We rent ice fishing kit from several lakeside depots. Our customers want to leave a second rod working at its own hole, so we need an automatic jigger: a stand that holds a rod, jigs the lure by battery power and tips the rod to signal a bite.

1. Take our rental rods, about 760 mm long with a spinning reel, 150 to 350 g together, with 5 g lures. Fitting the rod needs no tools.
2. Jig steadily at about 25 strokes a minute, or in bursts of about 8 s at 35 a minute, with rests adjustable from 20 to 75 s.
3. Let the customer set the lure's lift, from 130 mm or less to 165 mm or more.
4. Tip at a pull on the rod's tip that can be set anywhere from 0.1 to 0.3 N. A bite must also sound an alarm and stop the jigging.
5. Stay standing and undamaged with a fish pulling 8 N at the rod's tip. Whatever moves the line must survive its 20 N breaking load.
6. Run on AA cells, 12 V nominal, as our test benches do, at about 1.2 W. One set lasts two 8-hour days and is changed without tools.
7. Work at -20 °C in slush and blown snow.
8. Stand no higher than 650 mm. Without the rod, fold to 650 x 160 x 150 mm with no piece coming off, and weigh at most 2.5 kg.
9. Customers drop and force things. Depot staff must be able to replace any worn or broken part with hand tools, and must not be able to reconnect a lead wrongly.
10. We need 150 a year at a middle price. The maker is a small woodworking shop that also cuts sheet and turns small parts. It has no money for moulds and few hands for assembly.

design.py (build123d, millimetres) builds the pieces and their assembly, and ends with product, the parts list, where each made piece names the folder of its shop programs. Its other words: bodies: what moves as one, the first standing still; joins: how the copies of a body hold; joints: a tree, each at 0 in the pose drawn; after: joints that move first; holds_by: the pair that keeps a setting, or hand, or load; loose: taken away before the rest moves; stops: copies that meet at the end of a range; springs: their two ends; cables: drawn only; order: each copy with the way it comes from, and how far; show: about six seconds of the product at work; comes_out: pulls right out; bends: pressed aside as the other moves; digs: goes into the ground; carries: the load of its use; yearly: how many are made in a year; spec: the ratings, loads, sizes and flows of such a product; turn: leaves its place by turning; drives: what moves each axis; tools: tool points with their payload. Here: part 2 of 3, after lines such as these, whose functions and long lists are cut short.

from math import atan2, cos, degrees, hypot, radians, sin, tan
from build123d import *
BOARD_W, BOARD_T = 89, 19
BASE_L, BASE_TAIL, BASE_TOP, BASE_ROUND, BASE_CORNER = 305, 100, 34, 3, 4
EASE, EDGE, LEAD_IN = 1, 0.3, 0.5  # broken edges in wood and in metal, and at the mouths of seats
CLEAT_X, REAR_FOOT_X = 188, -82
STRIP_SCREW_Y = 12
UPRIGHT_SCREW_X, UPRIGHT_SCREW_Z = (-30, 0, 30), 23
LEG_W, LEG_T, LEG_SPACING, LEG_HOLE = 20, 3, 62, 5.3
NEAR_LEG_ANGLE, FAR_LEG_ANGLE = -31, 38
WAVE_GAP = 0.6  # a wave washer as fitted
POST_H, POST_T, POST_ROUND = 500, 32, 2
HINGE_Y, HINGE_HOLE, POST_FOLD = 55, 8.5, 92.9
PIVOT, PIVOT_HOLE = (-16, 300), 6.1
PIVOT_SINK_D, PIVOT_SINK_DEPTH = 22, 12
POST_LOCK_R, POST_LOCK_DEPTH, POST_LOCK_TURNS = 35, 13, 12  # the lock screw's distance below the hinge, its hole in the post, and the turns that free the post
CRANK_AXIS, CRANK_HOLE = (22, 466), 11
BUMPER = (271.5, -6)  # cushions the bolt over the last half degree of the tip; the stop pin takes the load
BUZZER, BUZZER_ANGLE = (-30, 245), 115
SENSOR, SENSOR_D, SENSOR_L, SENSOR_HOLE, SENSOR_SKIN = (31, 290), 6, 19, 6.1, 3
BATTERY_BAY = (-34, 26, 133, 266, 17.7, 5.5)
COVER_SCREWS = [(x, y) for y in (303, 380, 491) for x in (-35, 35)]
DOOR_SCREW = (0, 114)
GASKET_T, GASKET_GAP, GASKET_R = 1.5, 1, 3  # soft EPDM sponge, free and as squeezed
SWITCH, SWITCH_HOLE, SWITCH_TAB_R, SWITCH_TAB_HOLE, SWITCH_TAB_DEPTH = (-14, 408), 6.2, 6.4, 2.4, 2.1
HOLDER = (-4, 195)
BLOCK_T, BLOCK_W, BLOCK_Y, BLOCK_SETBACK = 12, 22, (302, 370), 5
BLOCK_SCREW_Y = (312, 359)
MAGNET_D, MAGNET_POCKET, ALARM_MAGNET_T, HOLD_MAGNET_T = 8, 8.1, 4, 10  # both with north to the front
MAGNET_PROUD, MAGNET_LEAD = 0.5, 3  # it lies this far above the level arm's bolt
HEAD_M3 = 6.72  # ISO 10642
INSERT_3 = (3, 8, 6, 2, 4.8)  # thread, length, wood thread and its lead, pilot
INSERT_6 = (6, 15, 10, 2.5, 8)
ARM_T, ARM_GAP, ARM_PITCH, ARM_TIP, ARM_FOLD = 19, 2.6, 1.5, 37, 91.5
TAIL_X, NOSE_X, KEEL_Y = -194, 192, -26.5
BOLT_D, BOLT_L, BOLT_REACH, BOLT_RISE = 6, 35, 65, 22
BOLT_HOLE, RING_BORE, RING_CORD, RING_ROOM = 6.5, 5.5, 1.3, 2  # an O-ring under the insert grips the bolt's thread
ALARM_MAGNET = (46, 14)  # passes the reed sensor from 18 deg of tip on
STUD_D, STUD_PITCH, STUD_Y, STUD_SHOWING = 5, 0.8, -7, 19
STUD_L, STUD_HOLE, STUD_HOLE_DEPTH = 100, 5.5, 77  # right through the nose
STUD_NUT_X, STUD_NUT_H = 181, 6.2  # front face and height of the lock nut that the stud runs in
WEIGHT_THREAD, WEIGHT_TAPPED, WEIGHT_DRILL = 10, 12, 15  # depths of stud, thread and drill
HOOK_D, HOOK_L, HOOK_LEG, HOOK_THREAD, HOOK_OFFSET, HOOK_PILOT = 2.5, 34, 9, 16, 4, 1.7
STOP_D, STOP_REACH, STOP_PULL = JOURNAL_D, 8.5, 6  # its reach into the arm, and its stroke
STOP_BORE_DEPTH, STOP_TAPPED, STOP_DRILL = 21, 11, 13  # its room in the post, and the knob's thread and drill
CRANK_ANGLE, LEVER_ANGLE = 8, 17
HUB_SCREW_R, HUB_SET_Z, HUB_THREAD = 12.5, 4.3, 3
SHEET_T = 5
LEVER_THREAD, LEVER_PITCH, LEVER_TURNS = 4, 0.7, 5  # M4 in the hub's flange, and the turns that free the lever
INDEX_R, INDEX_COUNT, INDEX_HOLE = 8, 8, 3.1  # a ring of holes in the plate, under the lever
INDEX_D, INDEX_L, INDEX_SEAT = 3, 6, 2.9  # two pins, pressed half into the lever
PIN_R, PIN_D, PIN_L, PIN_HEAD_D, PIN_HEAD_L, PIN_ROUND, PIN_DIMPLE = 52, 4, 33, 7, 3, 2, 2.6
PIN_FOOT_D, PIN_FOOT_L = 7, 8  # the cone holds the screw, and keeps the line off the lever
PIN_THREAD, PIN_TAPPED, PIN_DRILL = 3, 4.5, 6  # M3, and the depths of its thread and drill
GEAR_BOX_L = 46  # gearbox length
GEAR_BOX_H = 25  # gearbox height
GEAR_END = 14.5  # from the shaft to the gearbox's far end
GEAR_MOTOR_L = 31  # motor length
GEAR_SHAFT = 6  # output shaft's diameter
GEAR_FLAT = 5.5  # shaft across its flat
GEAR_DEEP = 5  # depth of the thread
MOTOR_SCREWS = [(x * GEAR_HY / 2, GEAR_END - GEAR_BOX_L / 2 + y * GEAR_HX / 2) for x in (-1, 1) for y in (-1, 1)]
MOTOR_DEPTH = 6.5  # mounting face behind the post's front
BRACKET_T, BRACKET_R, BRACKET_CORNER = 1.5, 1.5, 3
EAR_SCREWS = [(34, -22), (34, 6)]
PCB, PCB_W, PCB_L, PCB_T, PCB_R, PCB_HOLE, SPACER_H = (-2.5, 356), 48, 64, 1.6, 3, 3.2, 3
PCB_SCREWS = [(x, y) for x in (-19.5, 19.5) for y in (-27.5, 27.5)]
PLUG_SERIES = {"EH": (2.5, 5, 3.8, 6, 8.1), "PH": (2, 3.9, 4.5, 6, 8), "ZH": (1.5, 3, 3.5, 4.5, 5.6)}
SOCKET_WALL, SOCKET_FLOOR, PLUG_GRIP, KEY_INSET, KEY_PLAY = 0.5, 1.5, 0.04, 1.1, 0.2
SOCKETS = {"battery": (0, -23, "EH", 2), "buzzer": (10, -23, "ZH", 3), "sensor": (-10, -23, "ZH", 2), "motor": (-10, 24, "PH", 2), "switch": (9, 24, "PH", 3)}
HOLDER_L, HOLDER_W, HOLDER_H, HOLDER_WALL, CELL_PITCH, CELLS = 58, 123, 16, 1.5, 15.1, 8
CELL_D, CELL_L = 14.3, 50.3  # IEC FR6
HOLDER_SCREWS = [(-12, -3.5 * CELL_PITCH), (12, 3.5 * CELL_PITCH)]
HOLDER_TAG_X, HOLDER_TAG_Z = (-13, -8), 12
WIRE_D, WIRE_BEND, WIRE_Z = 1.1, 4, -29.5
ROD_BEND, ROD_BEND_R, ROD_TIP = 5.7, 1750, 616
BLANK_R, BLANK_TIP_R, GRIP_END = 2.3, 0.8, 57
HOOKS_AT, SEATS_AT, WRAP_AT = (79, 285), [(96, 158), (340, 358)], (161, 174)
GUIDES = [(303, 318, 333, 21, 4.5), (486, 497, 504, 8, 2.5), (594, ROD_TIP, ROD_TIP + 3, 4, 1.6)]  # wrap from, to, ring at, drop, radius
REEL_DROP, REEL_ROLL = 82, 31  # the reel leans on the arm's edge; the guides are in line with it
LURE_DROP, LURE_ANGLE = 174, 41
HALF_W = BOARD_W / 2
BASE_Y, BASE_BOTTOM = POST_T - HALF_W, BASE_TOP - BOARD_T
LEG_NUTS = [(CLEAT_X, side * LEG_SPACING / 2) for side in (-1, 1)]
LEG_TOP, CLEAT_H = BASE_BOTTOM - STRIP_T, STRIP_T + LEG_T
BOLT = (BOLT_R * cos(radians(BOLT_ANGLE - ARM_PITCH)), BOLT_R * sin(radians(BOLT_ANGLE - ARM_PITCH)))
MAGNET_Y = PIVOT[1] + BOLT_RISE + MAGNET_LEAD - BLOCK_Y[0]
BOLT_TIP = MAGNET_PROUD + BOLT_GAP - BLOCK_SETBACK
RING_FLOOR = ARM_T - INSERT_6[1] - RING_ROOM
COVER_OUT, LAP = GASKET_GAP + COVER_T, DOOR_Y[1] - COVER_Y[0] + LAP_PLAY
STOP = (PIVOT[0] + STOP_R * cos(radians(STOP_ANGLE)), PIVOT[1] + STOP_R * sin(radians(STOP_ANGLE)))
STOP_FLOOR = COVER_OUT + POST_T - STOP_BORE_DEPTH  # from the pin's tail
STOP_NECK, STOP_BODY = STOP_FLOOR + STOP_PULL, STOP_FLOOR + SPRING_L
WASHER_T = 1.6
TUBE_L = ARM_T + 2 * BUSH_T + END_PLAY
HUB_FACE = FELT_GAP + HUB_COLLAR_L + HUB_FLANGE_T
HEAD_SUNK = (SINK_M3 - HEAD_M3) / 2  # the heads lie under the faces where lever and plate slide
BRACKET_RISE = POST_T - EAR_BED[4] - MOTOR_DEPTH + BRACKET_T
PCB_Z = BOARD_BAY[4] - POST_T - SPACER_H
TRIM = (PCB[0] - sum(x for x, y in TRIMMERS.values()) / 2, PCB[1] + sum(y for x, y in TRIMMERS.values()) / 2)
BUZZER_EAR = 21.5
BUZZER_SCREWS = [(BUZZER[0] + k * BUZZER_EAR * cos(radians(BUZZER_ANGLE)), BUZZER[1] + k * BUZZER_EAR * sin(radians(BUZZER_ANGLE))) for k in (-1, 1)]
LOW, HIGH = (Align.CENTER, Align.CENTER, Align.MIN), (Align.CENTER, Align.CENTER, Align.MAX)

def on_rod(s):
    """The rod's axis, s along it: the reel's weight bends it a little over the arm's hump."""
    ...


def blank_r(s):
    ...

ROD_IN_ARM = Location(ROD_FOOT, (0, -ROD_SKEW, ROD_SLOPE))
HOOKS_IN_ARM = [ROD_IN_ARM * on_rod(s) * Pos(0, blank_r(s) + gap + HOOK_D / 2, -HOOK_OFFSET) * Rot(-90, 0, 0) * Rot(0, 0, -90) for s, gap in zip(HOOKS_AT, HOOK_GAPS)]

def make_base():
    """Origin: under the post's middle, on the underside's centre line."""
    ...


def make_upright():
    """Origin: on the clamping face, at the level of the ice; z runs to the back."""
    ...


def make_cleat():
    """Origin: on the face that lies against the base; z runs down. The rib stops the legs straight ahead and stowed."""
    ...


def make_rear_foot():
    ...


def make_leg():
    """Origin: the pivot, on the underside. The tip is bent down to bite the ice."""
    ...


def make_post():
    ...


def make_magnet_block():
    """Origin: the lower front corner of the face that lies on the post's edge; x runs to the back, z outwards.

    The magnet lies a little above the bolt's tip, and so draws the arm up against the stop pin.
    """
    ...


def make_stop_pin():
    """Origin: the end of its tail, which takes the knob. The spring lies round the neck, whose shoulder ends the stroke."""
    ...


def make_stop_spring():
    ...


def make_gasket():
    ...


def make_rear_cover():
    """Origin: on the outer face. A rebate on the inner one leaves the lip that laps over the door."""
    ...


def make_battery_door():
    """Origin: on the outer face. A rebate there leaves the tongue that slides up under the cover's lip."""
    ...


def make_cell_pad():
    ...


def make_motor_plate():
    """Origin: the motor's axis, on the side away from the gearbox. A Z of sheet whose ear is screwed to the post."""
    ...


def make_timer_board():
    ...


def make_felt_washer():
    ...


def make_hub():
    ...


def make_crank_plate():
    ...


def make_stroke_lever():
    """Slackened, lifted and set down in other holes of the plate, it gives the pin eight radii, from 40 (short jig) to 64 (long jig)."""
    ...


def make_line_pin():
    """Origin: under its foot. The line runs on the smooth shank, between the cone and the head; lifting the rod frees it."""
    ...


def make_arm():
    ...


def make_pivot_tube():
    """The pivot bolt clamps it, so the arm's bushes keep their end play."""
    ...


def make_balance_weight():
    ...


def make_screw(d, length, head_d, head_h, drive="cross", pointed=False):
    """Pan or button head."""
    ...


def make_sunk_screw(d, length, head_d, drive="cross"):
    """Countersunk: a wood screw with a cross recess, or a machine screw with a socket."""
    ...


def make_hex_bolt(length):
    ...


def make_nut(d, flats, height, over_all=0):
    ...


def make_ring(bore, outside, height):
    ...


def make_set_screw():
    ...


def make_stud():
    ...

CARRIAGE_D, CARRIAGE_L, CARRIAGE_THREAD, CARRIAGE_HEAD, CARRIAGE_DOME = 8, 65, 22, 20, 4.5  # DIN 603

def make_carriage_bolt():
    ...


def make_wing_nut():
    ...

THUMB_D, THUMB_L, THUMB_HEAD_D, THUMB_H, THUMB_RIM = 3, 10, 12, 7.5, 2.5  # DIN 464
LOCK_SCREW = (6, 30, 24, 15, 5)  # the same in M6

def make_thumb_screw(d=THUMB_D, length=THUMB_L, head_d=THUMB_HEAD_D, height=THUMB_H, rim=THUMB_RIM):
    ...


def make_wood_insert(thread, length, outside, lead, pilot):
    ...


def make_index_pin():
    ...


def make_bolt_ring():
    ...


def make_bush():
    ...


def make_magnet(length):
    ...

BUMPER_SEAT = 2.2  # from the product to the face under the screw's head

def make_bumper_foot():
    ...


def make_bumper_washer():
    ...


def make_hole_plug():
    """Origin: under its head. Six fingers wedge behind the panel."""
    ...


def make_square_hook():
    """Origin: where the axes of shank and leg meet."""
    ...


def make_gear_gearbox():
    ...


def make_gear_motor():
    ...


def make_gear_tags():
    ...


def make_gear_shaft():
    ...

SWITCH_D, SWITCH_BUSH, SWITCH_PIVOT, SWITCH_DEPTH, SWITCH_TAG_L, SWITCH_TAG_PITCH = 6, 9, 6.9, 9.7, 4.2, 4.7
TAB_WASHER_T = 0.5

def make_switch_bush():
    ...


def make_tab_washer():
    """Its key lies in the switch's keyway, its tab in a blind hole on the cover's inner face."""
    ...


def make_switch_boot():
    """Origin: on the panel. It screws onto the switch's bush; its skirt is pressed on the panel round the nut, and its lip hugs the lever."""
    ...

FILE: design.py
def make_switch_case():
    with BuildPart() as case:
        with Locations((0, 0, -0.6)):
            Box(7.5, 12.8, SWITCH_DEPTH - 0.6, align=HIGH)
        chamfer(case.edges().group_by(Axis.Z)[0], 0.5)
    return case.part


def make_switch_lever():
    with BuildPart() as lever:
        with Locations((0, 0, SWITCH_PIVOT)):
            Sphere(2.15)
            Cone(1, 1.5, 12.6, align=LOW)
        fillet(lever.edges().group_by(Axis.Z)[-1], 1.2)
    return lever.part


def make_switch_tags():
    with BuildPart() as tags:
        with Locations((0, 0, -SWITCH_DEPTH)), GridLocations(0, SWITCH_TAG_PITCH, 1, 3):
            Box(2, 0.8, SWITCH_TAG_L, align=HIGH)
    return tags.part


BUZZER_D, BUZZER_H, BUZZER_FLANGE = 30, 11, 2


def make_buzzer():
    waist = BUZZER_D / 2
    flank = (waist - 4) / BUZZER_EAR  # sine of the ears' taper
    with BuildPart() as buzzer:
        with BuildSketch():
            with GridLocations(2 * BUZZER_EAR, 0, 2, 1):
                Circle(4)
            half = [(BUZZER_EAR + 4 * flank, 4 * (1 - flank**2) ** 0.5), (waist * flank, waist * (1 - flank**2) ** 0.5 - 0.1)]
            half += [(-x, y) for x, y in half[::-1]]
            Polygon(*half, *[(-x, -y) for x, y in half], align=None)
        extrude(amount=BUZZER_FLANGE)
        Cylinder(waist, BUZZER_H, align=LOW)
        fillet(buzzer.edges().group_by(Axis.Z)[-1], 1)
        with Locations((0, 0, BUZZER_H)):
            Hole(1.5, 3)  # sound hole
        with GridLocations(2 * BUZZER_EAR, 0, 2, 1):
            Hole(1.25)
    return buzzer.part


def make_reed_sensor():
    with BuildPart() as sensor:
        Cylinder(SENSOR_D / 2, SENSOR_L, align=HIGH)
        chamfer(sensor.edges().group_by(Axis.Z)[-1], 0.5)
    return sensor.part


def make_socket(use):
    """JST, top entry. The slot in its long wall keys the plug."""
    x, y, series, pins = SOCKETS[use]
    pitch, ends, width, height, mated = PLUG_SERIES[series]
    span = (pins - 1) * pitch
    with BuildPart() as socket:
        Box(span + ends, width, height, align=LOW)
        with Locations((0, 0, SOCKET_FLOOR)):
            Box(span + ends - 2 * SOCKET_WALL, width - 2 * SOCKET_WALL, height, align=LOW, mode=Mode.SUBTRACT)
        with Locations((0, (width - SOCKET_WALL) / 2, SOCKET_FLOOR + 1)):
            Box(span - KEY_INSET + KEY_PLAY, 2 * SOCKET_WALL, height, align=LOW, mode=Mode.SUBTRACT)
    return socket.part


def make_plug(use):
    x, y, series, pins = SOCKETS[use]
    pitch, ends, width, height, mated = PLUG_SERIES[series]
    span = (pins - 1) * pitch
    with BuildPart() as plug:
        with Locations((0, 0, SOCKET_FLOOR)):
            Box(span + ends - 2 * SOCKET_WALL, width - 2 * SOCKET_WALL + PLUG_GRIP, height - SOCKET_FLOOR, align=LOW)  # its ribs grip the socket
        chamfer(plug.edges().group_by(Axis.Z)[0], EDGE)
        with Locations((0, 0, height)):
            Box(span + ends, width, mated - height, align=LOW)
        with Locations((0, (width - SOCKET_WALL) / 2, height / 2)):
            Box(span - KEY_INSET, SOCKET_WALL, height / 2, align=LOW)
    return plug.part


CELL_Z = HOLDER_WALL + CELL_D / 2
CELL_ROWS = [((i - (CELLS - 1) / 2) * CELL_PITCH, (-1) ** i) for i in range(CELLS)]  # every other cell is turned round
CONTACT = (0.4, 11, 10)  # the plates, let into the end walls
CONTACT_X = HOLDER_L / 2 - HOLDER_WALL - CONTACT[0]
CONTACT_PLACES = [(side * (CONTACT_X + CONTACT[0] / 2), y, CELL_Z) for y, way in CELL_ROWS for side in (-1, 1)]
CELL_PLUS_X = CONTACT_X - 0.6


def make_holder_tray():
    with BuildPart() as tray:
        with BuildSketch():
            RectangleRounded(HOLDER_L, HOLDER_W, 4)
        extrude(amount=HOLDER_H)
        with BuildSketch(Plane.XY.offset(HOLDER_WALL)):
            RectangleRounded(2 * CONTACT_X, HOLDER_W - 2, 1.5)
        extrude(amount=HOLDER_H, mode=Mode.SUBTRACT)
        with Locations(*CONTACT_PLACES):
            Box(*CONTACT, mode=Mode.SUBTRACT)
        with Locations((0, 0, HOLDER_WALL)), GridLocations(0, CELL_PITCH, 1, CELLS - 1):
            Box(2 * CONTACT_X, 1.2, 3, align=LOW)
        with Locations(*[(x, y, HOLDER_WALL) for x, y in HOLDER_SCREWS]):
            CounterSinkHole(1.6, 3, counter_sink_angle=90)
    return tray.part


def make_holder_contacts():
    free = CONTACT_X + CELL_PLUS_X - CELL_L + 0.2
    with BuildPart() as contacts:
        with Locations(*CONTACT_PLACES):
            Box(*CONTACT)
        with Locations(*[Location((way * CELL_PLUS_X, y, CELL_Z), (0, 90 * way, 0)) for y, way in CELL_ROWS]):
            Cylinder(2.3, 0.6, align=LOW)
        with Locations(*[Location((-way * CONTACT_X, y, CELL_Z), (0, 90 * way, 0)) for y, way in CELL_ROWS]):
            Cone(4.3, 2.5, free, align=LOW)  # conical coil springs
            Cone(3.7, 1.9, free, align=LOW, mode=Mode.SUBTRACT)
        with Locations(*[(x, HOLDER_W / 2 + 1.5, HOLDER_TAG_Z) for x in HOLDER_TAG_X]):
            Box(2, 3, 0.5)  # solder tags
    return contacts.part


def make_cell():
    with BuildPart() as cell:
        Cylinder(CELL_D / 2, CELL_L - 1.2, align=LOW)
        chamfer(cell.edges().filter_by(GeomType.CIRCLE), 0.4)
        Cylinder(2.55, CELL_L, align=LOW)
    return cell.part


# Rod, reel and lure

def turned(profile, drop=0):
    """A solid of revolution about a line along x, drop below the origin, from (x, radius) rows."""
    with BuildPart() as solid:
        with BuildSketch():
            Polygon((profile[0][0], -drop), (profile[-1][0], -drop), *[(x, r - drop) for x, r in profile[::-1]], align=None)
        revolve(axis=Axis((0, -drop, 0), (1, 0, 0)))
    return solid.part


def bent_bar(points, r, bend=0):
    with BuildPart() as bar:
        with BuildLine() as path:
            FilletPolyline(*points, radius=bend) if bend else Line(*points)
        with BuildSketch(Plane(points[0], z_dir=Vector(points[1]) - Vector(points[0]))):
            Circle(r)
        sweep(path=path.line)
    return bar.part


GRIP_PROFILE = [(-142, 9), (-139, 13), (-56, 13), (-52, 14), (-34, 15), (-28, 13.5), (8, 13.5), (14, 15.5), (32, 16), (35, 14.5), (52, 13.5), (56, 11), (GRIP_END, 7)]


def make_rod_grip():
    with BuildPart() as grip:
        add(turned(GRIP_PROFILE))
    return grip.part


def make_rod_blank():
    stations = [*[GRIP_END + k * radians(ROD_BEND) * ROD_BEND_R / 8 for k in range(9)], ROD_TIP]
    with BuildPart() as blank:
        for s in stations:
            with BuildSketch(Plane(on_rod(s) * Rot(0, 90, 0))):
                Circle(blank_r(s))
        loft(ruled=True)
    return blank.part


def guide_ring(at, drop):
    return on_rod(at) * Rot(-REEL_ROLL, 0, 0) * Pos(0, -drop, 0)


def make_rod_guides():
    with BuildPart() as guides:
        for start, end, *ring in (WRAP_AT, *GUIDES):
            with Locations(on_rod(start) * Rot(0, 90, 0)):
                Cylinder(blank_r(start) + 0.8, end - start, align=LOW)
                Cone(blank_r(start), blank_r(end), end - start, align=LOW, mode=Mode.SUBTRACT)
        for start, end, at, drop, r in GUIDES:
            with Locations(guide_ring(at, drop) * Rot(0, 90, 0)):
                Cylinder(r + 0.6, 1.4)
                Cylinder(r - 0.6, 1.4, mode=Mode.SUBTRACT)
            add(bent_bar([guide_ring(end - 2, blank_r(start) + 0.45).position, guide_ring(at, drop - r).position], 0.35))
    return guides.part


def make_reel_body():
    """Origin: on the rod's axis over the reel's foot; the reel hangs at -y."""
    with BuildPart() as body:
        for x, y, width, thick in ((0, -10, 26, 9), (1, -19, 15, 8), (1, -32, 10, 7), (-7, -50, 10, 7), (-18, -66, 13, 8), (-22, -76, 18, 10)):
            with BuildSketch(Plane.XZ.offset(-y)), Locations((x, 0)):
                Ellipse(width / 2, thick / 2)
        loft()
        with Locations((-17, -REEL_DROP + 3, 0)):
            Cylinder(16, 24)
        add(turned([(-40, 7), (-38, 10), (-34, 11), (-22, 11)], REEL_DROP + 3))
        add(turned([(-14, 12), (-12, 18), (-7, 21), (4, 21), (8, 18)], REEL_DROP))
        add(turned(GRIP_PROFILE), mode=Mode.SUBTRACT)
    return body.part


def make_reel_spool():
    with BuildPart() as spool:
        add(turned([(8, 17), (9, 18.5), (18, 18.5), (20, 15.5), (31, 15.5), (33, 17.5), (35, 17.5), (37, 14)], REEL_DROP))
    return spool.part


def make_reel_knob():
    with BuildPart() as knob:
        add(turned([(37, 13), (41, 12.5), (44, 10), (45, 6)], REEL_DROP))
    return knob.part


BAIL_ROLL, BAIL_ARM_R, BAIL_ARM_T = 55, 21, 5
BAIL_ENDS = [(1, 23, 3.5, 4), (-1, 37, 4.5, 9)]  # side, x, radius and length of the pivot and of the line roller
BAIL_PLANE = Pos(0, -REEL_DROP, 0) * Rot(BAIL_ROLL, 0, 0)


def make_reel_crank():
    """The crank, and the two arms that carry the bail."""
    with BuildPart() as crank:
        add(bent_bar([(-15, -REEL_DROP + 3, 12), (-15, -REEL_DROP + 3, 42), (9, -44, 42)], 3.5, 8))
        with Locations((9, -44, 38)):
            Cylinder(5.5, 24, align=LOW)
        fillet(crank.edges().group_by(Axis.Z)[-1], 4)
        for side, x, r, length in BAIL_ENDS:
            with BuildSketch(Plane(BAIL_PLANE * Pos(0, 0, side * BAIL_ARM_R))), Locations((x / 2, 0)):
                SlotOverall(x + 10, 12)
            extrude(amount=side * BAIL_ARM_T)
        add(make_reel_body(), mode=Mode.SUBTRACT)
    return crank.part


def make_reel_bail():
    ends = [(x, 0, side * (BAIL_ARM_R + BAIL_ARM_T + length / 2)) for side, x, r, length in BAIL_ENDS]
    with BuildPart() as bail:
        with BuildLine():
            bow = ThreePointArc(*[(BAIL_PLANE * Pos(*p)).position for p in (ends[0], (24, -38, 0), ends[1])])
        with BuildSketch(Plane(bow @ 0, z_dir=bow % 0)):
            Circle(0.7)
        sweep(path=bow)
        for end, (side, x, r, length) in zip(ends, BAIL_ENDS):
            with Locations(BAIL_PLANE * Pos(*end)):
                Cylinder(r, length)
    return bail.part


JIG_R, JIG_EYE = 5, 7


def make_jig_head():
    """Origin: the eye that the line is tied to."""
    with BuildPart() as head:
        with Locations((0, 0, -JIG_EYE)):
            Sphere(JIG_R)
        with Locations((0, 0, -1.5)):
            Torus(1.3, 0.4, rotation=(90, 0, 0))
    return head.part


def make_jig_tail():
    with BuildPart() as tail:
        with Locations(Location((0, 0, -JIG_EYE), (0, 180 - LURE_ANGLE, 0))):
            add(turned([(2, 2.5), (10, 4.3), (20, 4), (32, 2), (46, 0.8), (54, 0.6)]))
        add(make_jig_head(), mode=Mode.SUBTRACT)
    return tail.part


# Frames
FLIP, ALONG_X = Rot(0, 180, 0), Rot(0, 90, 0)
POST = Location((0, 0, BASE_TOP), (90, 0, 0))
UPRIGHT = Location((0, POST_T, 0), (90, 180, 0))
POST_LOCK = UPRIGHT * Pos(0, BASE_TOP + HINGE_Y - POST_LOCK_R, BOARD_T)
CLEAT, REAR_FOOT = (Location((x, BASE_Y, BASE_BOTTOM)) * FLIP for x in (CLEAT_X, REAR_FOOT_X))
LEG_PIVOTS = [Location((x, BASE_Y + y, LEG_TOP - LEG_T)) for x, y in LEG_NUTS]
BLOCK = POST * Pos(HALF_W, BLOCK_Y[0], -BLOCK_SETBACK) * ALONG_X
ARM = POST * Location((*PIVOT, ARM_GAP), (0, 0, ARM_PITCH))
WEIGHT = ARM * Pos(NOSE_X + STUD_SHOWING, STUD_Y, ARM_T / 2) * ALONG_X
HOOKS = [ARM * place for place in HOOKS_IN_ARM]
PLUNGER = POST * Pos(*STOP, -POST_T - COVER_OUT)
MOTOR = POST * Pos(*CRANK_AXIS, -MOTOR_DEPTH)
BRACKET = MOTOR * Pos(0, 0, BRACKET_T) * FLIP
CRANK = POST * Location((*CRANK_AXIS, 0), (0, 0, CRANK_ANGLE))
LEVER = CRANK * Location((0, HUB_SCREW_R, HUB_FACE + SHEET_T), (0, 0, LEVER_ANGLE))
BOARD = POST * Pos(*PCB, PCB_Z) * FLIP
TRAY = POST * Pos(*HOLDER, BATTERY_BAY[4] - POST_T) * FLIP
SWITCH_Z = TAB_WASHER_T - POST_T - GASKET_GAP
TOGGLE = POST * Pos(*SWITCH, SWITCH_Z) * FLIP
ROD = ARM * ROD_IN_ARM
REEL = ROD * Rot(-REEL_ROLL, 0, 0)
RINGS = [ROD * guide_ring(at, drop) for start, end, at, drop, r in GUIDES]
LURE = Location(RINGS[-1].position - Vector(0, 0, LURE_DROP))


def back(x, y, out=0):
    """A place on the post's back, facing backwards."""
    return POST * Pos(x, y, -POST_T - out) * FLIP


if __name__ == "__main__":
    leg, hook, bush, cell = make_leg(), make_square_hook(), make_bush(), make_cell()
    strip_screw, upright_screw = make_sunk_screw(4, 25, 8), make_sunk_screw(4, 45, 8)
    block_screw, holder_screw, crank_screw = make_sunk_screw(3, 30, 6), make_sunk_screw(3, 12, 6), make_sunk_screw(3, 8, HEAD_M3, "socket")
    pan_screw, board_screw = make_screw(2.9, 16, 5.5, 2.4, pointed=True), make_screw(2.9, 13, 5.5, 2.4, pointed=True)
    buzzer_screw, motor_screw = make_screw(2.2, 13, 4.2, 1.8, pointed=True), make_screw(3, 6, 5.7, 1.65, "socket")
    leg_screw, leg_nut, leg_spring, leg_washer = make_screw(5, 20, 9.5, 2.75, "socket"), make_nut(5, 8, 4.7, STUD_NUT_H), make_ring(5.3, 10, 0.5), make_ring(5.3, 10, 1)
    pivot_washer, spacer = make_ring(6.4, 18, WASHER_T), make_ring(3.2, 6, SPACER_H)
    index_pin, thumb_screw, bolt_insert = make_index_pin(), make_thumb_screw(), make_wood_insert(*INSERT_6)
    on_board = {use: BOARD * Pos(x, y, PCB_T) for use, (x, y, series, pins) in SOCKETS.items()}
    pivot_nut_z = PIVOT_SINK_DEPTH - POST_T - WASHER_T
    assembly = Compound(children=[
        Location((0, BASE_Y, BASE_BOTTOM)) * make_base(),  # Base-1
        UPRIGHT * make_upright(),  # Upright-1
        *[UPRIGHT * Pos(x, UPRIGHT_SCREW_Z, BOARD_T) * upright_screw for x in UPRIGHT_SCREW_X],  # Upright screw
        CLEAT * make_cleat(),  # Cleat-1
        REAR_FOOT * make_rear_foot(),  # Rear foot-1
        *[strip * Pos(0, side * STRIP_SCREW_Y, CLEAT_H) * strip_screw for strip in (CLEAT, REAR_FOOT) for side in (-1, 1)],  # Strip screw
        *[pivot * Rot(0, 0, angle) * leg for pivot, angle in zip(LEG_PIVOTS, (NEAR_LEG_ANGLE, FAR_LEG_ANGLE))],  # Leg
        *[pivot * Pos(0, 0, -WAVE_GAP) * leg_spring for pivot in LEG_PIVOTS],  # Leg wave washer
        *[pivot * Pos(0, 0, -WAVE_GAP) * FLIP * leg_screw for pivot in LEG_PIVOTS],  # Leg screw
        *[pivot * Pos(0, 0, CLEAT_H) * leg_washer for pivot in LEG_PIVOTS],  # Leg washer
        *[pivot * Pos(0, 0, CLEAT_H + 1) * Rot(0, 0, 90) * leg_nut for pivot in LEG_PIVOTS],  # Leg nut
        POST * make_post(),  # Post-1
        POST * Pos(0, HINGE_Y) * make_carriage_bolt(),  # Hinge bolt-1
        back(0, HINGE_Y, BOARD_T) * make_ring(8.4, 24, 2),  # Hinge washer-1
        back(0, HINGE_Y, BOARD_T + 2) * Rot(0, 0, 90) * make_wing_nut(),  # Wing nut-1
        POST_LOCK * make_thumb_screw(*LOCK_SCREW),  # Lock screw-1
        BLOCK * make_magnet_block(),  # Magnet block-1
        *[BLOCK * Pos(BLOCK_W / 2, y - BLOCK_Y[0], BLOCK_T) * block_screw for y in BLOCK_SCREW_Y],  # Block screw
        BLOCK * Pos(-MAGNET_PROUD, MAGNET_Y, BLOCK_T / 2) * ALONG_X * make_magnet(HOLD_MAGNET_T),  # Hold magnet-1
        POST * Pos(HALF_W, *BUMPER) * ALONG_X * FLIP * make_bumper_foot(),  # Bumper-1
        POST * Pos(HALF_W, *BUMPER) * ALONG_X * FLIP * make_bumper_washer(),  # Bumper washer-1
        POST * Pos(HALF_W + BUMPER_SEAT, *BUMPER) * ALONG_X * pan_screw,  # Pan screw-1
        POST * Location((*BUZZER, 0), (0, 0, BUZZER_ANGLE)) * make_buzzer(),  # Buzzer-1
        *[POST * Pos(*p, BUZZER_FLANGE) * buzzer_screw for p in BUZZER_SCREWS],  # Buzzer screw
        POST * Pos(*SENSOR, -SENSOR_SKIN) * make_reed_sensor(),  # Reed sensor-1
        BRACKET * make_motor_plate(),  # Motor plate-1
        *[BRACKET * Pos(*p, BRACKET_RISE + BRACKET_T) * pan_screw for p in EAR_SCREWS],  # Pan screw
        MOTOR * Rot(0, 0, 90) * make_gear_gearbox(),  # Gearbox-1
        MOTOR * Rot(0, 0, 90) * make_gear_motor(),  # Motor-1
        MOTOR * Rot(0, 0, 90) * make_gear_tags(),  # Motor tags-1
        MOTOR * Rot(0, 0, CRANK_ANGLE) * make_gear_shaft(),  # Motor shaft-1
        *[MOTOR * Pos(*p, BRACKET_T) * motor_screw for p in MOTOR_SCREWS],  # Motor screw
        BOARD * make_timer_board(),  # Timer board-1
        *[BOARD * Pos(*p, -SPACER_H) * spacer for p in PCB_SCREWS],  # Board spacer
        *[BOARD * Pos(*p, PCB_T) * board_screw for p in PCB_SCREWS],  # Board screw
        on_board["motor"] * make_socket("motor"),  # Socket-1
        on_board["motor"] * make_plug("motor"),  # Plug-1
        on_board["switch"] * make_socket("switch"),  # Switch socket-1
        on_board["switch"] * make_plug("switch"),  # Switch plug-1
        on_board["battery"] * make_socket("battery"),  # Battery socket-1
        on_board["battery"] * make_plug("battery"),  # Battery plug-1
        on_board["sensor"] * make_socket("sensor"),  # Sensor socket-1
        on_board["sensor"] * make_plug("sensor"),  # Sensor plug-1
        on_board["buzzer"] * make_socket("buzzer"),  # Buzzer socket-1
        on_board["buzzer"] * make_plug("buzzer"),  # Buzzer plug-1
        TRAY * make_holder_tray(),  # Cell holder-1
        TRAY * make_holder_contacts(),  # Cell contacts-1
        *[TRAY * Pos(*p, HOLDER_WALL) * holder_screw for p in HOLDER_SCREWS],  # Holder screw
        *[TRAY * Location((way * (CELL_PLUS_X - CELL_L), y, CELL_Z), (0, 90 * way, 0)) * cell for y, way in CELL_ROWS],  # Cell
        POST * Pos(0, 0, -POST_T - GASKET_T) * make_gasket(),  # Gasket-1
        POST * Pos(0, 0, -POST_T - COVER_OUT) * make_rear_cover(),  # Rear cover-1
        *[back(*p, COVER_OUT) * pan_screw for p in COVER_SCREWS],  # Pan screw
        TOGGLE * make_switch_bush(),  # Switch bush-1
        TOGGLE * make_switch_case(),  # Switch case-1
        TOGGLE * make_switch_tags(),  # Switch tags-1
        TOGGLE * make_switch_lever(),  # Switch lever-1
        TOGGLE * make_tab_washer(),  # Tab washer-1
        back(*SWITCH, COVER_OUT) * make_nut(SWITCH_D, 8, 2),  # Switch nut-1
        back(*SWITCH, COVER_OUT) * make_switch_boot(),  # Switch boot-1
        back(*TRIM, COVER_OUT) * make_hole_plug(),  # Hole plug-1
        POST * Pos(0, 0, -POST_T - COVER_OUT) * make_battery_door(),  # Battery door-1
        POST * Pos(*HOLDER, -POST_T - GASKET_GAP) * make_cell_pad(),  # Cell pad-1
        back(*DOOR_SCREW) * make_wood_insert(*INSERT_3),  # Door insert-1
        *[place * thumb_screw for place in (back(*DOOR_SCREW, COVER_OUT), back(*STOP, COVER_OUT + 0.5))],  # Thumb screw
        back(*STOP, COVER_OUT) * make_ring(3.2, 7, 0.5),  # Knob washer-1
        PLUNGER * make_stop_pin(),  # Stop pin-1
        PLUNGER * Pos(0, 0, STOP_FLOOR) * make_stop_spring(),  # Stop spring-1
        CRANK * make_felt_washer(),  # Felt washer-1
        CRANK * make_hub(),  # Hub-1
        CRANK * Pos(GEAR_FLAT - GEAR_SHAFT / 2 + 5, 0, HUB_SET_Z) * ALONG_X * make_set_screw(),  # Set screw-1
        CRANK * Pos(0, 0, HUB_FACE) * make_crank_plate(),  # Crank plate-1
        *[CRANK * Pos(side * HUB_SCREW_R, 0, HUB_FACE + SHEET_T - HEAD_SUNK) * crank_screw for side in (-1, 1)],  # Crank screw
        LEVER * make_stroke_lever(),  # Stroke lever-1
        *[LEVER * Pos(0, side * INDEX_R, -INDEX_L / 2) * index_pin for side in (-1, 1)],  # Index pin
        LEVER * Pos(0, 0, SHEET_T) * make_ring(4.3, 9, 0.5),  # Lever wave washer-1
        LEVER * Pos(0, 0, SHEET_T + 0.5) * make_screw(LEVER_THREAD, 20, 8, 3.1),  # Lever screw-1
        LEVER * Pos(0, -PIN_R, SHEET_T) * make_line_pin(),  # Line pin-1
        LEVER * Pos(0, -PIN_R, HEAD_SUNK) * FLIP * crank_screw,  # Crank screw-3
        ARM * make_arm(),  # Arm-1
        *[place * bush for place in (ARM * FLIP, ARM * Pos(0, 0, ARM_T), POST * Pos(*STOP))],  # Pivot bush
        POST * Pos(*PIVOT, WASHER_T) * make_pivot_tube(),  # Pivot tube-1
        *[POST * Pos(*PIVOT, z) * pivot_washer for z in (0, WASHER_T + TUBE_L, pivot_nut_z)],  # Pivot washer
        POST * Pos(*PIVOT, TUBE_L + 2 * WASHER_T) * make_hex_bolt(55),  # Pivot bolt-1
        POST * Pos(*PIVOT, pivot_nut_z) * FLIP * make_nut(6, 10, 5.2, 7),  # Pivot nut-1
        ARM * Pos(*BOLT, RING_FLOOR + RING_CORD / 2) * make_bolt_ring(),  # Bolt ring-1
        *[place * bolt_insert for place in (ARM * Pos(*BOLT, ARM_T), POST_LOCK)],  # Bolt insert
        ARM * Pos(*BOLT, BOLT_TIP - ARM_GAP + BOLT_L) * make_hex_bolt(BOLT_L),  # Sensitivity bolt-1
        ARM * Pos(*BOLT, ARM_T) * make_nut(BOLT_D, 10, 3),  # Stop nut-1
        ARM * Pos(*ALARM_MAGNET) * make_magnet(ALARM_MAGNET_T),  # Alarm magnet-1
        ARM * Pos(STUD_NUT_X, STUD_Y, ARM_T / 2) * ALONG_X * FLIP * leg_nut,  # Stud nut-1
        WEIGHT * make_balance_weight(),  # Balance weight-1
        WEIGHT * Pos(0, 0, WEIGHT_THREAD) * make_stud(),  # Balance stud-1
        *[place * hook for place in HOOKS],  # Square hook
        ROD * make_rod_grip(),  # Rod grip-1
        ROD * make_rod_blank(),  # Rod blank-1
        ROD * make_rod_guides(),  # Rod guides-1
        REEL * make_reel_body(),  # Reel body-1
        REEL * make_reel_spool(),  # Reel spool-1
        REEL * make_reel_knob(),  # Reel knob-1
        REEL * make_reel_crank(),  # Reel crank-1
        REEL * make_reel_bail(),  # Reel bail-1
        LURE * make_jig_head(),  # Jig head-1
        LURE * make_jig_tail(),  # Jig tail-1
    ])


def spot(frame, x=0, y=0, z=0):
    return [round(v, 3) for v in (frame * Pos(x, y, z)).position]


def way(frame, x=0, y=0, z=1):
    return [round(v, 5) for v in (frame * Pos(x, y, z)).position - frame.position]


def copies(name, count, first=1):
    return [f"{name}-{k}" for k in range(first, first + count)]


def made(folder, material, finish, **more):
    return {"folder": folder, "material": material, "finish": finish, **more}


def bought(name, material, finish, grams, **more):
    return {"bought": name, "material": material, "finish": finish, "grams": grams, **more}


def thread(male, d, pitch, start, end):
    return {"male": male, "d": d, "pitch": pitch, "from": list(start), "to": list(end)}


def insert_threads(sizes, pitch):
    d, length, outside, lead, pilot = sizes
    return [thread(False, d, pitch, (0, 0, -length), (0, 0, -d / 2)), thread(True, outside, -lead, (0, 0, -length), (0, 0, 0))]


def put(names, frame=None, *direction, travel=30):
    return {"put": [names] if isinstance(names, str) else names} | ({"from": way(frame, *direction), "travel": travel} if frame else {})


def wire(colour, *corners):
    """One lead in the post, bent round each corner of its way."""
    points, through = [Vector(c) for c in corners], []
    runs = [(b - a).normalized() for a, b in zip(points, points[1:])]
    through.append((points[0], runs[0]))
    for corner, before, after in zip(points[1:], runs, runs[1:]):
        cut = WIRE_BEND * tan(radians(before.get_angle(after)) / 2)
        through += [(corner - before * cut, before), (corner + after * cut, after)]
    through.append((points[-1], runs[-1]))
    return {"d": WIRE_D, "finish": f"{colour} plastic", "through": [["post", spot(POST, *p), way(POST, *d)] for p, d in through]}


def to_plug(name, pin):
    """The last corners of a lead: along the board to its pin, and down into the plug."""
    x, y, series, pins = SOCKETS[name]
    pitch, ends, width, height, mated = PLUG_SERIES[series]
    x, y = PCB[0] - x - (pin - (pins + 1) / 2) * pitch, PCB[1] + y
    return (x, y + (7 if y > PCB[1] else -6), WIRE_Z), (x, y, WIRE_Z), (x, y, PCB_Z - PCB_T - mated)


UP, DOWN, FRONT, BEHIND, SIDE = (Location(), 0, 0, 1), (Location(), 0, 0, -1), (POST, 0, 0, 1), (POST, 0, 0, -1), (POST, 1, 0, 0)
WORM_MOTOR = "worm gear motor 12 V 40 rpm, 0.4 N m, 46 x 32, shaft 6 mm"
TOGGLE_SWITCH = "miniature toggle switch, keyed bush M6 x 0.75, on-off-on, SPDT, 3 A"
CELL_HOLDER = "battery holder 8 x AA, 123 x 58 x 16, solder tags, 12 V"
COMBO, JIG = "ice fishing rod 760 mm with spinning reel", "jig lure 5 g"
RED, PALE = "#b3161b paint", "#b4ab9a plastic"
MOTOR_PARTS = ["Gearbox-1", "Motor-1", "Motor tags-1"]
SWITCH_PARTS = ["Switch bush-1", "Switch case-1", "Switch tags-1"]
BOARD_SOCKETS = ["Socket-1", "Switch socket-1", "Battery socket-1", "Sensor socket-1", "Buzzer socket-1"]
BOARD_PLUGS = ["Plug-1", "Switch plug-1", "Battery plug-1", "Sensor plug-1", "Buzzer plug-1"]
ROD_PARTS = ["Rod grip-1", "Rod blank-1", "Rod guides-1", "Reel body-1", "Reel spool-1", "Reel knob-1", "Reel crank-1", "Reel bail-1"]
LURE_PARTS = ["Jig head-1", "Jig tail-1"]
BOLT_OUT = 4.5 * 360
FOLDING = {"sensitivity": BOLT_OUT, "stop pin": STOP_PULL}
LEVER_LIFT = LEVER_TURNS * LEVER_PITCH
TAG_END = (HOLDER[1] + HOLDER_W / 2 + 3, BATTERY_BAY[4] - POST_T - HOLDER_TAG_Z)
MOTOR_TAG = (CRANK_AXIS[1] + GEAR_END - GEAR_BOX_L - GEAR_MOTOR_L - 6, -MOTOR_DEPTH - GEAR_BOX_H / 2 - 1.4)
SWITCH_TAG_Z = SWITCH_Z + SWITCH_DEPTH + SWITCH_TAG_L - 1.2
LOOP_Y = 345  # the switch's leads double back here, so that the cover lifts off far enough to unplug them
PIN_TOP = (0, -PIN_R + PIN_D / 2 + 0.15, SHEET_T + PIN_FOOT_L + 1)

product = {
    "name": "Auto jigger tip-up",
    "yearly": 150,
    "pieces": {
        "Base": made("base", "pine", "#26262a paint"),
        "Upright": made("upright", "pine", RED),
        "Cleat": made("cleat", "acetal (POM)", "white plastic"),
        "Rear foot": made("rear_foot", "acetal (POM)", "white plastic"),
        "Leg": made("leg", "aluminium 5052-H32", "aluminium"),
        "Post": made("post", "pine", RED),
        "Magnet block": made("magnet_block", "pine", "pine"),
        "Motor plate": made("motor_plate", "aluminium 5052-H32", "aluminium"),
        "Timer board": made("timer_board", "FR4", "green plastic"),
        "Rear cover": made("rear_cover", "ASA", PALE),
        "Battery door": made("battery_door", "ASA", PALE),
        "Gasket": made("gasket", "foam", "grey foam"),
        "Stop pin": made("stop_pin", "brass C360", "brass", threads=[thread(False, THUMB_D, 0.5, (0, 0, 0), (0, 0, STOP_TAPPED))]),
        "Stop spring": made("stop_spring", "stainless steel 304", "stainless steel"),
        "Cell pad": made("cell_pad", "foam", "black foam"),
        "Felt washer": made("felt_washer", "felt", "grey felt"),
        "Hub": made("hub", "brass C360", "brass"),
        "Crank plate": made("crank_plate", "acetal (POM)", "white plastic"),
        "Stroke lever": made("stroke_lever", "acetal (POM)", "#6a2c9c plastic"),
        "Line pin": made("line_pin", "brass C360", "brass", threads=[thread(False, PIN_THREAD, 0.5, (0, 0, 0), (0, 0, PIN_TAPPED))]),
        "Arm": made("arm", "pine", "white paint"),
        "Pivot tube": made("pivot_tube", "brass C360", "brass"),
        "Balance weight": made("balance_weight", "free-cutting steel 11SMnPb30", "#85868c paint", threads=[thread(False, STUD_D, STUD_PITCH, (0, 0, 0), (0, 0, WEIGHT_TAPPED))]),
        "Upright screw": {"bought": "WOOD 4x45"},
        "Strip screw": {"bought": "WOOD 4x25"},
        "Block screw": {"bought": "WOOD 3x30"},
        "Holder screw": {"bought": "WOOD 3x12"},

        "Pan screw": {"bought": "TAPPING 2.9x16"},
        "Board screw": {"bought": "TAPPING 2.9x13"},
        "Buzzer screw": {"bought": "TAPPING 2.2x13", "finish": "zinc steel"},
        "Leg screw": {"bought": "ISO7380 M5x20", "finish": "zinc steel"},
        "Leg wave washer": {"bought": "DIN137 M5", "finish": "zinc steel"},
        "Leg washer": {"bought": "ISO7089 M5"},
        "Leg nut": {"bought": "ISO7040 M5"},
        "Motor screw": {"bought": "ISO7380 M3x6", "finish": "zinc steel"},
        "Crank screw": {"bought": "ISO10642 M3x8", "finish": "zinc steel"},
        "Set screw": {"bought": "ISO4026 M3x5", "finish": "zinc steel"},
        "Lever screw": {"bought": "ISO7045 M4x20"},
        "Lever wave washer": {"bought": "DIN137 M4", "finish": "zinc steel"},
        "Index pin": {"bought": f"ISO2338 {INDEX_D}x{INDEX_L}", "finish": "stainless steel"},
        "Knob washer": {"bought": "ISO7089 M3"},
        "Bolt ring": {"bought": f"ORING {RING_BORE}x{RING_CORD}"},
        "Stud nut": {"bought": "ISO7040 M5"},
        "Pivot bolt": {"bought": "ISO4017 M6x55"},
        "Pivot nut": {"bought": "ISO7040 M6"},
        "Sensitivity bolt": {"bought": f"ISO4017 M6x{BOLT_L}"},
        "Stop nut": {"bought": "ISO4035 M6", "finish": "blackened steel"},
        "Balance stud": {"bought": f"ROD M5x{STUD_L}"},
        "Hold magnet": {"bought": f"MAGNET {MAGNET_D}x{HOLD_MAGNET_T}"},
        "Alarm magnet": {"bought": f"MAGNET {MAGNET_D}x{ALARM_MAGNET_T}"},
        "Cell": {"bought": "CELL AA", "grams": 15},
        "Hinge bolt": bought("carriage bolt M8 x 65, DIN 603, class 4.6, zinc plated", "zinc steel", "zinc steel", 30,
                             threads=[thread(True, CARRIAGE_D, 1.25, (0, 0, -CARRIAGE_L), (0, 0, CARRIAGE_THREAD - CARRIAGE_L))]),
        "Hinge washer": bought("large or penny washer ISO7093 M8, 24 x 2, zinc steel", "zinc steel", "zinc steel", 6.2),
        "Wing nut": bought("wing nut M8, German form, span 39, steel", "mild steel", "zinc steel", 16, threads=[thread(False, CARRIAGE_D, 1.25, (0, 0, 0), (0, 0, 10))]),
        "Lock screw": bought("knurled thumb screw M6 x 30, with collar, head 24 x 15", "stainless steel 303", "stainless steel", 33,
                             threads=[thread(True, LOCK_SCREW[0], 1, (0, 0, 0), (0, 0, -LOCK_SCREW[1]))]),
        "Pivot washer": bought("large or penny washer ISO7093 M6, 18 x 1.6, zinc steel", "zinc steel", "zinc steel", 2.8),
        "Pivot bush": bought("flanged plain bush 8 x 10 x 7.5, flange 15, plastic", "filled pa6 with solid lubricant", "dark grey plastic", 0.45),
        "Bolt insert": bought("self-cutting brass insert M6, 10 x 15, slotted", "brass", "nickel plated", 5, threads=insert_threads(INSERT_6, 1)),
        "Door insert": bought("self-cutting brass insert M3, 6 x 8, slotted", "brass", "brass", 1.1, threads=insert_threads(INSERT_3, 0.5)),
        "Thumb screw": bought("knurled thumb screw M3 x 10, with collar, head 12 x 7.5", "stainless steel 303", "stainless steel", 3.8, threads=[thread(True, THUMB_D, 0.5, (0, 0, 0), (0, 0, -THUMB_L))]),
        "Square hook": bought("square screw hook 2.5 x 35, wood thread, zinc plated steel", "zinc steel", "zinc steel", 1.6,
                              threads=[thread(True, HOOK_D, -1.1, (0, 0, -HOOK_L), (0, 0, HOOK_THREAD - HOOK_L))]),
        "Bumper": bought("rubber foot 12 x 6, screw hole M3, 3 kg", "rubber", "black rubber", 0.54),
        "Bumper washer": bought("rubber foot 12 x 6, screw hole M3, 3 kg", "zinc steel", "zinc steel", 0.37),
        "Board spacer": bought("round spacer M3 x 3, bore 3.2, outside 6, nylon", "PA6", "white plastic", 0.07),
        "Gearbox": bought(WORM_MOTOR, "zinc alloy", "zinc alloy", 95, threads=[thread(False, 3, 0.5, (y, x, 0), (y, x, -GEAR_DEEP)) for x, y in MOTOR_SCREWS]),
        "Motor": bought(WORM_MOTOR, "nickel steel", "nickel", 52),
        "Motor tags": bought(WORM_MOTOR, "brass", "brass", 0.22),
        "Motor shaft": bought(WORM_MOTOR, "steel", "steel", 8.6),
        "Switch bush": bought(TOGGLE_SWITCH, "brass", "nickel plated", 1.8, threads=[thread(True, SWITCH_D, 0.75, (0, 0, 0.5), (0, 0, SWITCH_BUSH))]),
        "Switch case": bought(TOGGLE_SWITCH, "thermoset plastic", "black plastic", 1.2),
        "Switch tags": bought(TOGGLE_SWITCH, "brass", "tinned", 0.18),
        "Switch lever": bought(TOGGLE_SWITCH, "brass", "chrome", 0.9),
        "Switch nut": bought("thin panel nut M6x0.75, hexagon 8, 2 thick, brass", "brass", "nickel plated", 0.45, threads=[thread(False, SWITCH_D, 0.75, (0, 0, 0), (0, 0, 2))]),
        "Switch boot": bought("half sealing boot for a miniature toggle switch, M6x0.75, silicone", "silicone", "black rubber", 0.7,
                              threads=[thread(False, SWITCH_D, 0.75, (0, 0, 2.2), (0, 0, 5.5))]),
        "Tab washer": bought("locating tab washer for a keyed M6 bush, 12 x 0.5", "mild steel", "nickel plated", 0.35),
        "Hole plug": bought("hole plug 16 mm, flat head 20, panel 0.8 to 3.2", "pa66", "black plastic", 0.95),
        "Buzzer": bought("piezo buzzer 12 V 10 mA, 30 mm with ears, with leads", "ABS", "black plastic", 7),
        "Reed sensor": bought("reed sensor 6 x 19, normally open, pull-in 2 to 2.5 mT (20 to 25 AT), 100 V 0.5 A, with leads", "ABS", "black plastic", 1.2),
        "Socket": bought("JST PH socket B2B-PH-K, 2 pins, 2 A", "PA6", "white plastic", 0.15),
        "Plug": bought("JST PH plug PHR-2, 2 pins, 2 A", "PA6", "white plastic", 0.12),
        "Switch socket": bought("JST PH socket B3B-PH-K, 3 pins, 2 A", "PA6", "white plastic", 0.2),
        "Switch plug": bought("JST PH plug PHR-3, 3 pins, 2 A", "PA6", "white plastic", 0.17),
        "Battery socket": bought("JST EH socket B2B-EH-A, 2 pins, 3 A", "PA6", "white plastic", 0.18),
        "Battery plug": bought("JST EH plug EHR-2, 2 pins, 3 A", "PA6", "white plastic", 0.14),
        "Sensor socket": bought("JST ZH socket B2B-ZR, 2 pins, 1 A", "PA6", "white plastic", 0.07),
        "Sensor plug": bought("JST ZH plug ZHR-2, 2 pins, 1 A", "PA6", "white plastic", 0.05),
        "Buzzer socket": bought("JST ZH socket B3B-ZR, 3 pins, 1 A", "PA6", "white plastic", 0.1),
        "Buzzer plug": bought("JST ZH plug ZHR-3, 3 pins, 1 A", "PA6", "white plastic", 0.07),
        "Cell holder": bought(CELL_HOLDER, "PP", "black plastic", 17),
        "Cell contacts": bought(CELL_HOLDER, "spring steel, nickel plated", "nickel", 7, flexible=True),
        "Rod grip": bought(COMBO, "EVA over glass fibre", "#232325 plastic", 32, prop=True),
        "Rod blank": bought(COMBO, "glass fibre", "#c8472a plastic", 10, prop=True),
        "Rod guides": bought(COMBO, "stainless steel 304", "black paint", 3, prop=True),
        "Reel body": bought(COMBO, "PA6-GF30", "#c43a1c plastic", 110, prop=True),
        "Reel spool": bought(COMBO, "aluminium", "chrome", 30, prop=True),
        "Reel knob": bought(COMBO, "ABS", "#c43a1c plastic", 4, prop=True),
        "Reel crank": bought(COMBO, "PA6-GF30", "#232328 plastic", 14, prop=True),
        "Reel bail": bought(COMBO, "stainless steel 304", "chrome", 3, prop=True),
        "Jig head": bought(JIG, "lead", "#ff5a14 paint", 4, prop=True),
        "Jig tail": bought(JIG, "PVC", "#4a3a34 plastic", 1, prop=True),
    },
    "bodies": {
        "base": ["Base-1"],
        "near leg": ["Leg-1"],
        "far leg": ["Leg-2"],
        "post": ["Post-1", "Hinge bolt-1", "Hinge washer-1", "Magnet block-1", *copies("Block screw", 2), "Hold magnet-1", "Bumper-1", "Bumper washer-1", *copies("Pan screw", 9),
                 "Buzzer-1", *copies("Buzzer screw", 2), "Reed sensor-1", "Motor plate-1", *MOTOR_PARTS, *copies("Motor screw", 4), "Timer board-1",
                 *copies("Board spacer", 4), *copies("Board screw", 4), *BOARD_SOCKETS, *BOARD_PLUGS,
                 "Cell holder-1", "Cell contacts-1", *copies("Holder screw", 2), *copies("Cell", CELLS), "Rear cover-1", *SWITCH_PARTS, "Tab washer-1", "Switch nut-1",
                 "Hole plug-1", "Battery door-1", "Cell pad-1", "Door insert-1", "Thumb screw-1", "Pivot tube-1", *copies("Pivot washer", 3),
                 "Pivot bolt-1", "Pivot nut-1", "Gasket-1", "Switch boot-1", "Pivot bush-3", "Stop spring-1"],
        "stop pin": ["Stop pin-1", "Knob washer-1", "Thumb screw-2"],
        "wing nut": ["Wing nut-1"],
        "lock screw": ["Lock screw-1"],
        "switch lever": ["Switch lever-1"],
        "crank": ["Motor shaft-1", "Felt washer-1", "Hub-1", "Set screw-1", "Crank plate-1", *copies("Crank screw", 2)],
        "lever screw": ["Lever screw-1"],
        "stroke lever": ["Stroke lever-1", "Line pin-1", "Crank screw-3", *copies("Index pin", 2), "Lever wave washer-1"],
        "arm": ["Arm-1", *copies("Pivot bush", 2), "Bolt insert-1", "Bolt ring-1", "Alarm magnet-1", "Stud nut-1"],
        "sensitivity bolt": ["Sensitivity bolt-1", "Stop nut-1"],
        "balancer": ["Balance weight-1", "Balance stud-1"],
        "rear hook": ["Square hook-1"],
        "front hook": ["Square hook-2"],
        "rod": ROD_PARTS,
        "lure": LURE_PARTS,
    },
    "joins": [
        ["Hinge bolt-1", "Post-1", "press"], ["Hold magnet-1", "Magnet block-1", "glue"], ["Alarm magnet-1", "Arm-1", "glue"],
        # Silicone holds the alarm magnet, and a bead of it round the rear end the sensor, so that both come out again.
        ["Reed sensor-1", "Post-1", "glue"], ["Cell pad-1", "Battery door-1", "glue"], ["Hole plug-1", "Rear cover-1", "snap"],
        *[[c, "Arm-1", "press"] for c in copies("Pivot bush", 2)], ["Pivot bush-3", "Post-1", "press"], ["Gasket-1", "Post-1", "glue"],
        *[[c, "Stroke lever-1", "press"] for c in copies("Index pin", 2)],
        *[[c, "Timer board-1", "solder"] for c in BOARD_SOCKETS],
        # The lock nut is degreased and set on a waxed stud, and its bare pocket is filled with thickened epoxy, which keys all six flats to the wood.
        ["Stud nut-1", "Arm-1", "glue"],
        # Thread locker: permanent on the stud and the stop nut, removable on the screws.
        ["Balance stud-1", "Balance weight-1", "glue"], ["Stop nut-1", "Sensitivity bolt-1", "glue"], ["Crank screw-3", "Line pin-1", "glue"], ["Thumb screw-2", "Stop pin-1", "glue"],
        *[[c, "Hub-1", "glue"] for c in ("Set screw-1", *copies("Crank screw", 2))], *[[c, "Gearbox-1", "glue"] for c in copies("Motor screw", 4)],
        # The plugs have a friction lock, and are pulled by hand
        *[[p, s, "press"] for p, s in zip(BOARD_PLUGS, BOARD_SOCKETS)],
    ],
    "joints": [
        {"name": "near leg", "type": "hinge", "on": "base", "moves": "near leg", "at": spot(LEG_PIVOTS[0]), "axis": [0, 0, -1],
         "range": [NEAR_LEG_ANGLE, 180 + NEAR_LEG_ANGLE], "holds_by": ["Leg wave washer-1", "Leg-1"]},
        {"name": "far leg", "type": "hinge", "on": "base", "moves": "far leg", "at": spot(LEG_PIVOTS[1]), "axis": [0, 0, 1],
         "range": [-FAR_LEG_ANGLE, 180 - FAR_LEG_ANGLE], "holds_by": ["Leg wave washer-2", "Leg-2"]},
        {"name": "post fold", "type": "hinge", "on": "base", "moves": "post", "at": spot(POST, 0, HINGE_Y), "axis": [0, 1, 0], "range": [0, POST_FOLD],
         "holds_by": ["Post-1", "Upright-1"], "after": {"lock screw": POST_LOCK_TURNS * 360, "wing nut": 360, **FOLDING, "arm tip": ARM_FOLD}},
        {"name": "wing nut", "type": "screw", "on": "post", "moves": "wing nut", "at": spot(POST, 0, HINGE_Y, -POST_T - BOARD_T), "axis": [0, 1, 0],
         "pitch": 1.25, "range": [0, 10 * 360], "comes_out": True},
        # Its tip in the post takes the fish's 3.3 N m as 94 N, even with ice in the hinge.
        {"name": "lock screw", "type": "screw", "on": "base", "moves": "lock screw", "at": spot(POST_LOCK), "axis": [0, 1, 0],
         "pitch": 1, "range": [0, 31 * 360], "comes_out": True},
        {"name": "stop pin", "type": "slide", "on": "post", "moves": "stop pin", "at": spot(PLUNGER), "axis": [0, 1, 0], "range": [0, STOP_PULL]},
        # A balance that the fish tips by 37 deg onto the stop pin: 8 N at the rod's tip are 97 N there, 3 MPa in the track's end. Until then the magnet
        # holds it level against the same pin with 0.13 N m; it lets go at 0.17 N m (bolt in) to 0.04 (2.5 turns out). With the bolt 4.5 turns out, the pin
        # pulled, the rod off and the crank pointing down, it folds until the bolt faces the lock hole. When it is raised, the pin drops in by itself.
        {"name": "arm tip", "type": "hinge", "on": "post", "moves": "arm", "at": spot(ARM), "axis": [0, 1, 0], "range": [0, ARM_FOLD], "holds_by": "load", "after": FOLDING},
        {"name": "crank", "type": "hinge", "on": "post", "moves": "crank", "at": spot(CRANK), "axis": [0, 1, 0]},
        # The screw clamps the lever on the plate, and two pins lock it there: the line's 20 N are 65 N on each.
        {"name": "lever screw", "type": "screw", "on": "crank", "moves": "lever screw", "at": spot(LEVER), "axis": [0, -1, 0], "pitch": LEVER_PITCH,
         "range": [0, 14 * 360], "comes_out": True},
        {"name": "stroke", "type": "turn-slide", "on": "crank", "moves": "stroke lever", "at": spot(LEVER), "axis": [0, -1, 0],
         "range": {"slide": [0, LEVER_LIFT], "turn": [-180, 180]}, "after": {"lever screw": LEVER_TURNS * 360, "stroke.slide": LEVER_LIFT},
         "holds_by": ["Stroke lever-1", "Crank plate-1"]},
        {"name": "mode", "type": "hinge", "on": "post", "moves": "switch lever", "at": spot(TOGGLE, 0, 0, SWITCH_PIVOT), "axis": [1, 0, 0],
         "range": [-12.5, 12.5], "holds_by": ["Switch lever-1", "Switch bush-1"]},
        {"name": "sensitivity", "type": "screw", "on": "arm", "moves": "sensitivity bolt", "at": spot(ARM, *BOLT, ARM_T / 2), "axis": [0, -1, 0],
         "pitch": 1, "range": [0, 26 * 360], "comes_out": True, "holds_by": ["Bolt ring-1", "Sensitivity bolt-1"]},
        # The nut's nylon ring grips the stud from 18 in to 53 out: 70 g over 71 trim 0.05 N m. Laying the rod from 30 back to 10 forward trims 0.08 more.
        {"name": "balance", "type": "screw", "on": "arm", "moves": "balancer", "at": spot(WEIGHT), "axis": way(WEIGHT), "pitch": STUD_PITCH,
         "range": [-360 * (STUD_SHOWING - 1) / STUD_PITCH, 76 * 360], "comes_out": True, "holds_by": ["Stud nut-1", "Balance stud-1"]},
        *[{"name": name, "type": "screw", "on": "arm", "moves": name, "at": spot(hook_place), "axis": way(hook_place), "pitch": 1.1, "range": [0, 21 * 360], "comes_out": True}
          for name, hook_place in zip(("rear hook", "front hook"), HOOKS)],
        {"name": "rod lift", "type": "slide", "on": "arm", "moves": "rod", "at": spot(ROD), "axis": way(ARM, 0, 0.8, 0.6), "range": [0, 260], "loose": True,
         "after": {"rear hook": 90, "front hook": 90}},
        # The reel pays the line out to any depth, and the crank lifts the lure by about 115 to 185 through the line
        {"name": "line", "type": "cord", "on": "rod", "moves": "lure", "at": spot(RINGS[-1]), "axis": [0, 0, -1], "range": [-150, 500]},
    ],
    "stops": [
        *[{"joint": "post fold", "at": angle, "between": ["Post-1", "Base-1"]} for angle in (0, POST_FOLD)],
        *[{"joint": "near leg", "at": angle + NEAR_LEG_ANGLE, "between": ["Leg-1", "Cleat-1"]} for angle in (0, 180)],
        *[{"joint": "far leg", "at": angle - FAR_LEG_ANGLE, "between": ["Leg-2", "Cleat-1"]} for angle in (0, 180)],
        {"joint": "sensitivity", "at": 0, "between": ["Stop nut-1", "Bolt insert-1"]},
        *[{"joint": "arm tip", "at": angle, "between": ["Arm-1", "Stop pin-1"]} for angle in (0, ARM_FOLD)],  # and at ARM_TIP, while the pin is in
        {"joint": "stop pin", "at": 0, "between": ["Knob washer-1", "Rear cover-1"]},
        {"joint": "stop pin", "at": STOP_PULL, "between": ["Stop pin-1", "Post-1"]},
    ],
    "springs": [{"copy": "Stop spring-1", "from": ["post", spot(PLUNGER, 0, 0, STOP_FLOOR)], "to": ["stop pin", spot(PLUNGER, 0, 0, STOP_BODY)]}],
    "bends": [["Switch boot-1", "Switch lever-1"]],
    # 0.4 N m at 0.3 A; the board limits it to 0.5 A (0.57 A and 0.76 N m at -20 C). 35 rpm timed, 25 rpm continuous. The worm holds the crank when off.
    "drives": [{"joint": "crank", "by": ["Gearbox-1", "Motor shaft-1"], "rated": 0.4, "peak": 0.8, "speed": 210, "brake": False}],
    "tools": [{"on": "Line pin-1", "at": spot(LEVER, *PIN_TOP), "payload_kg": 0.1}],
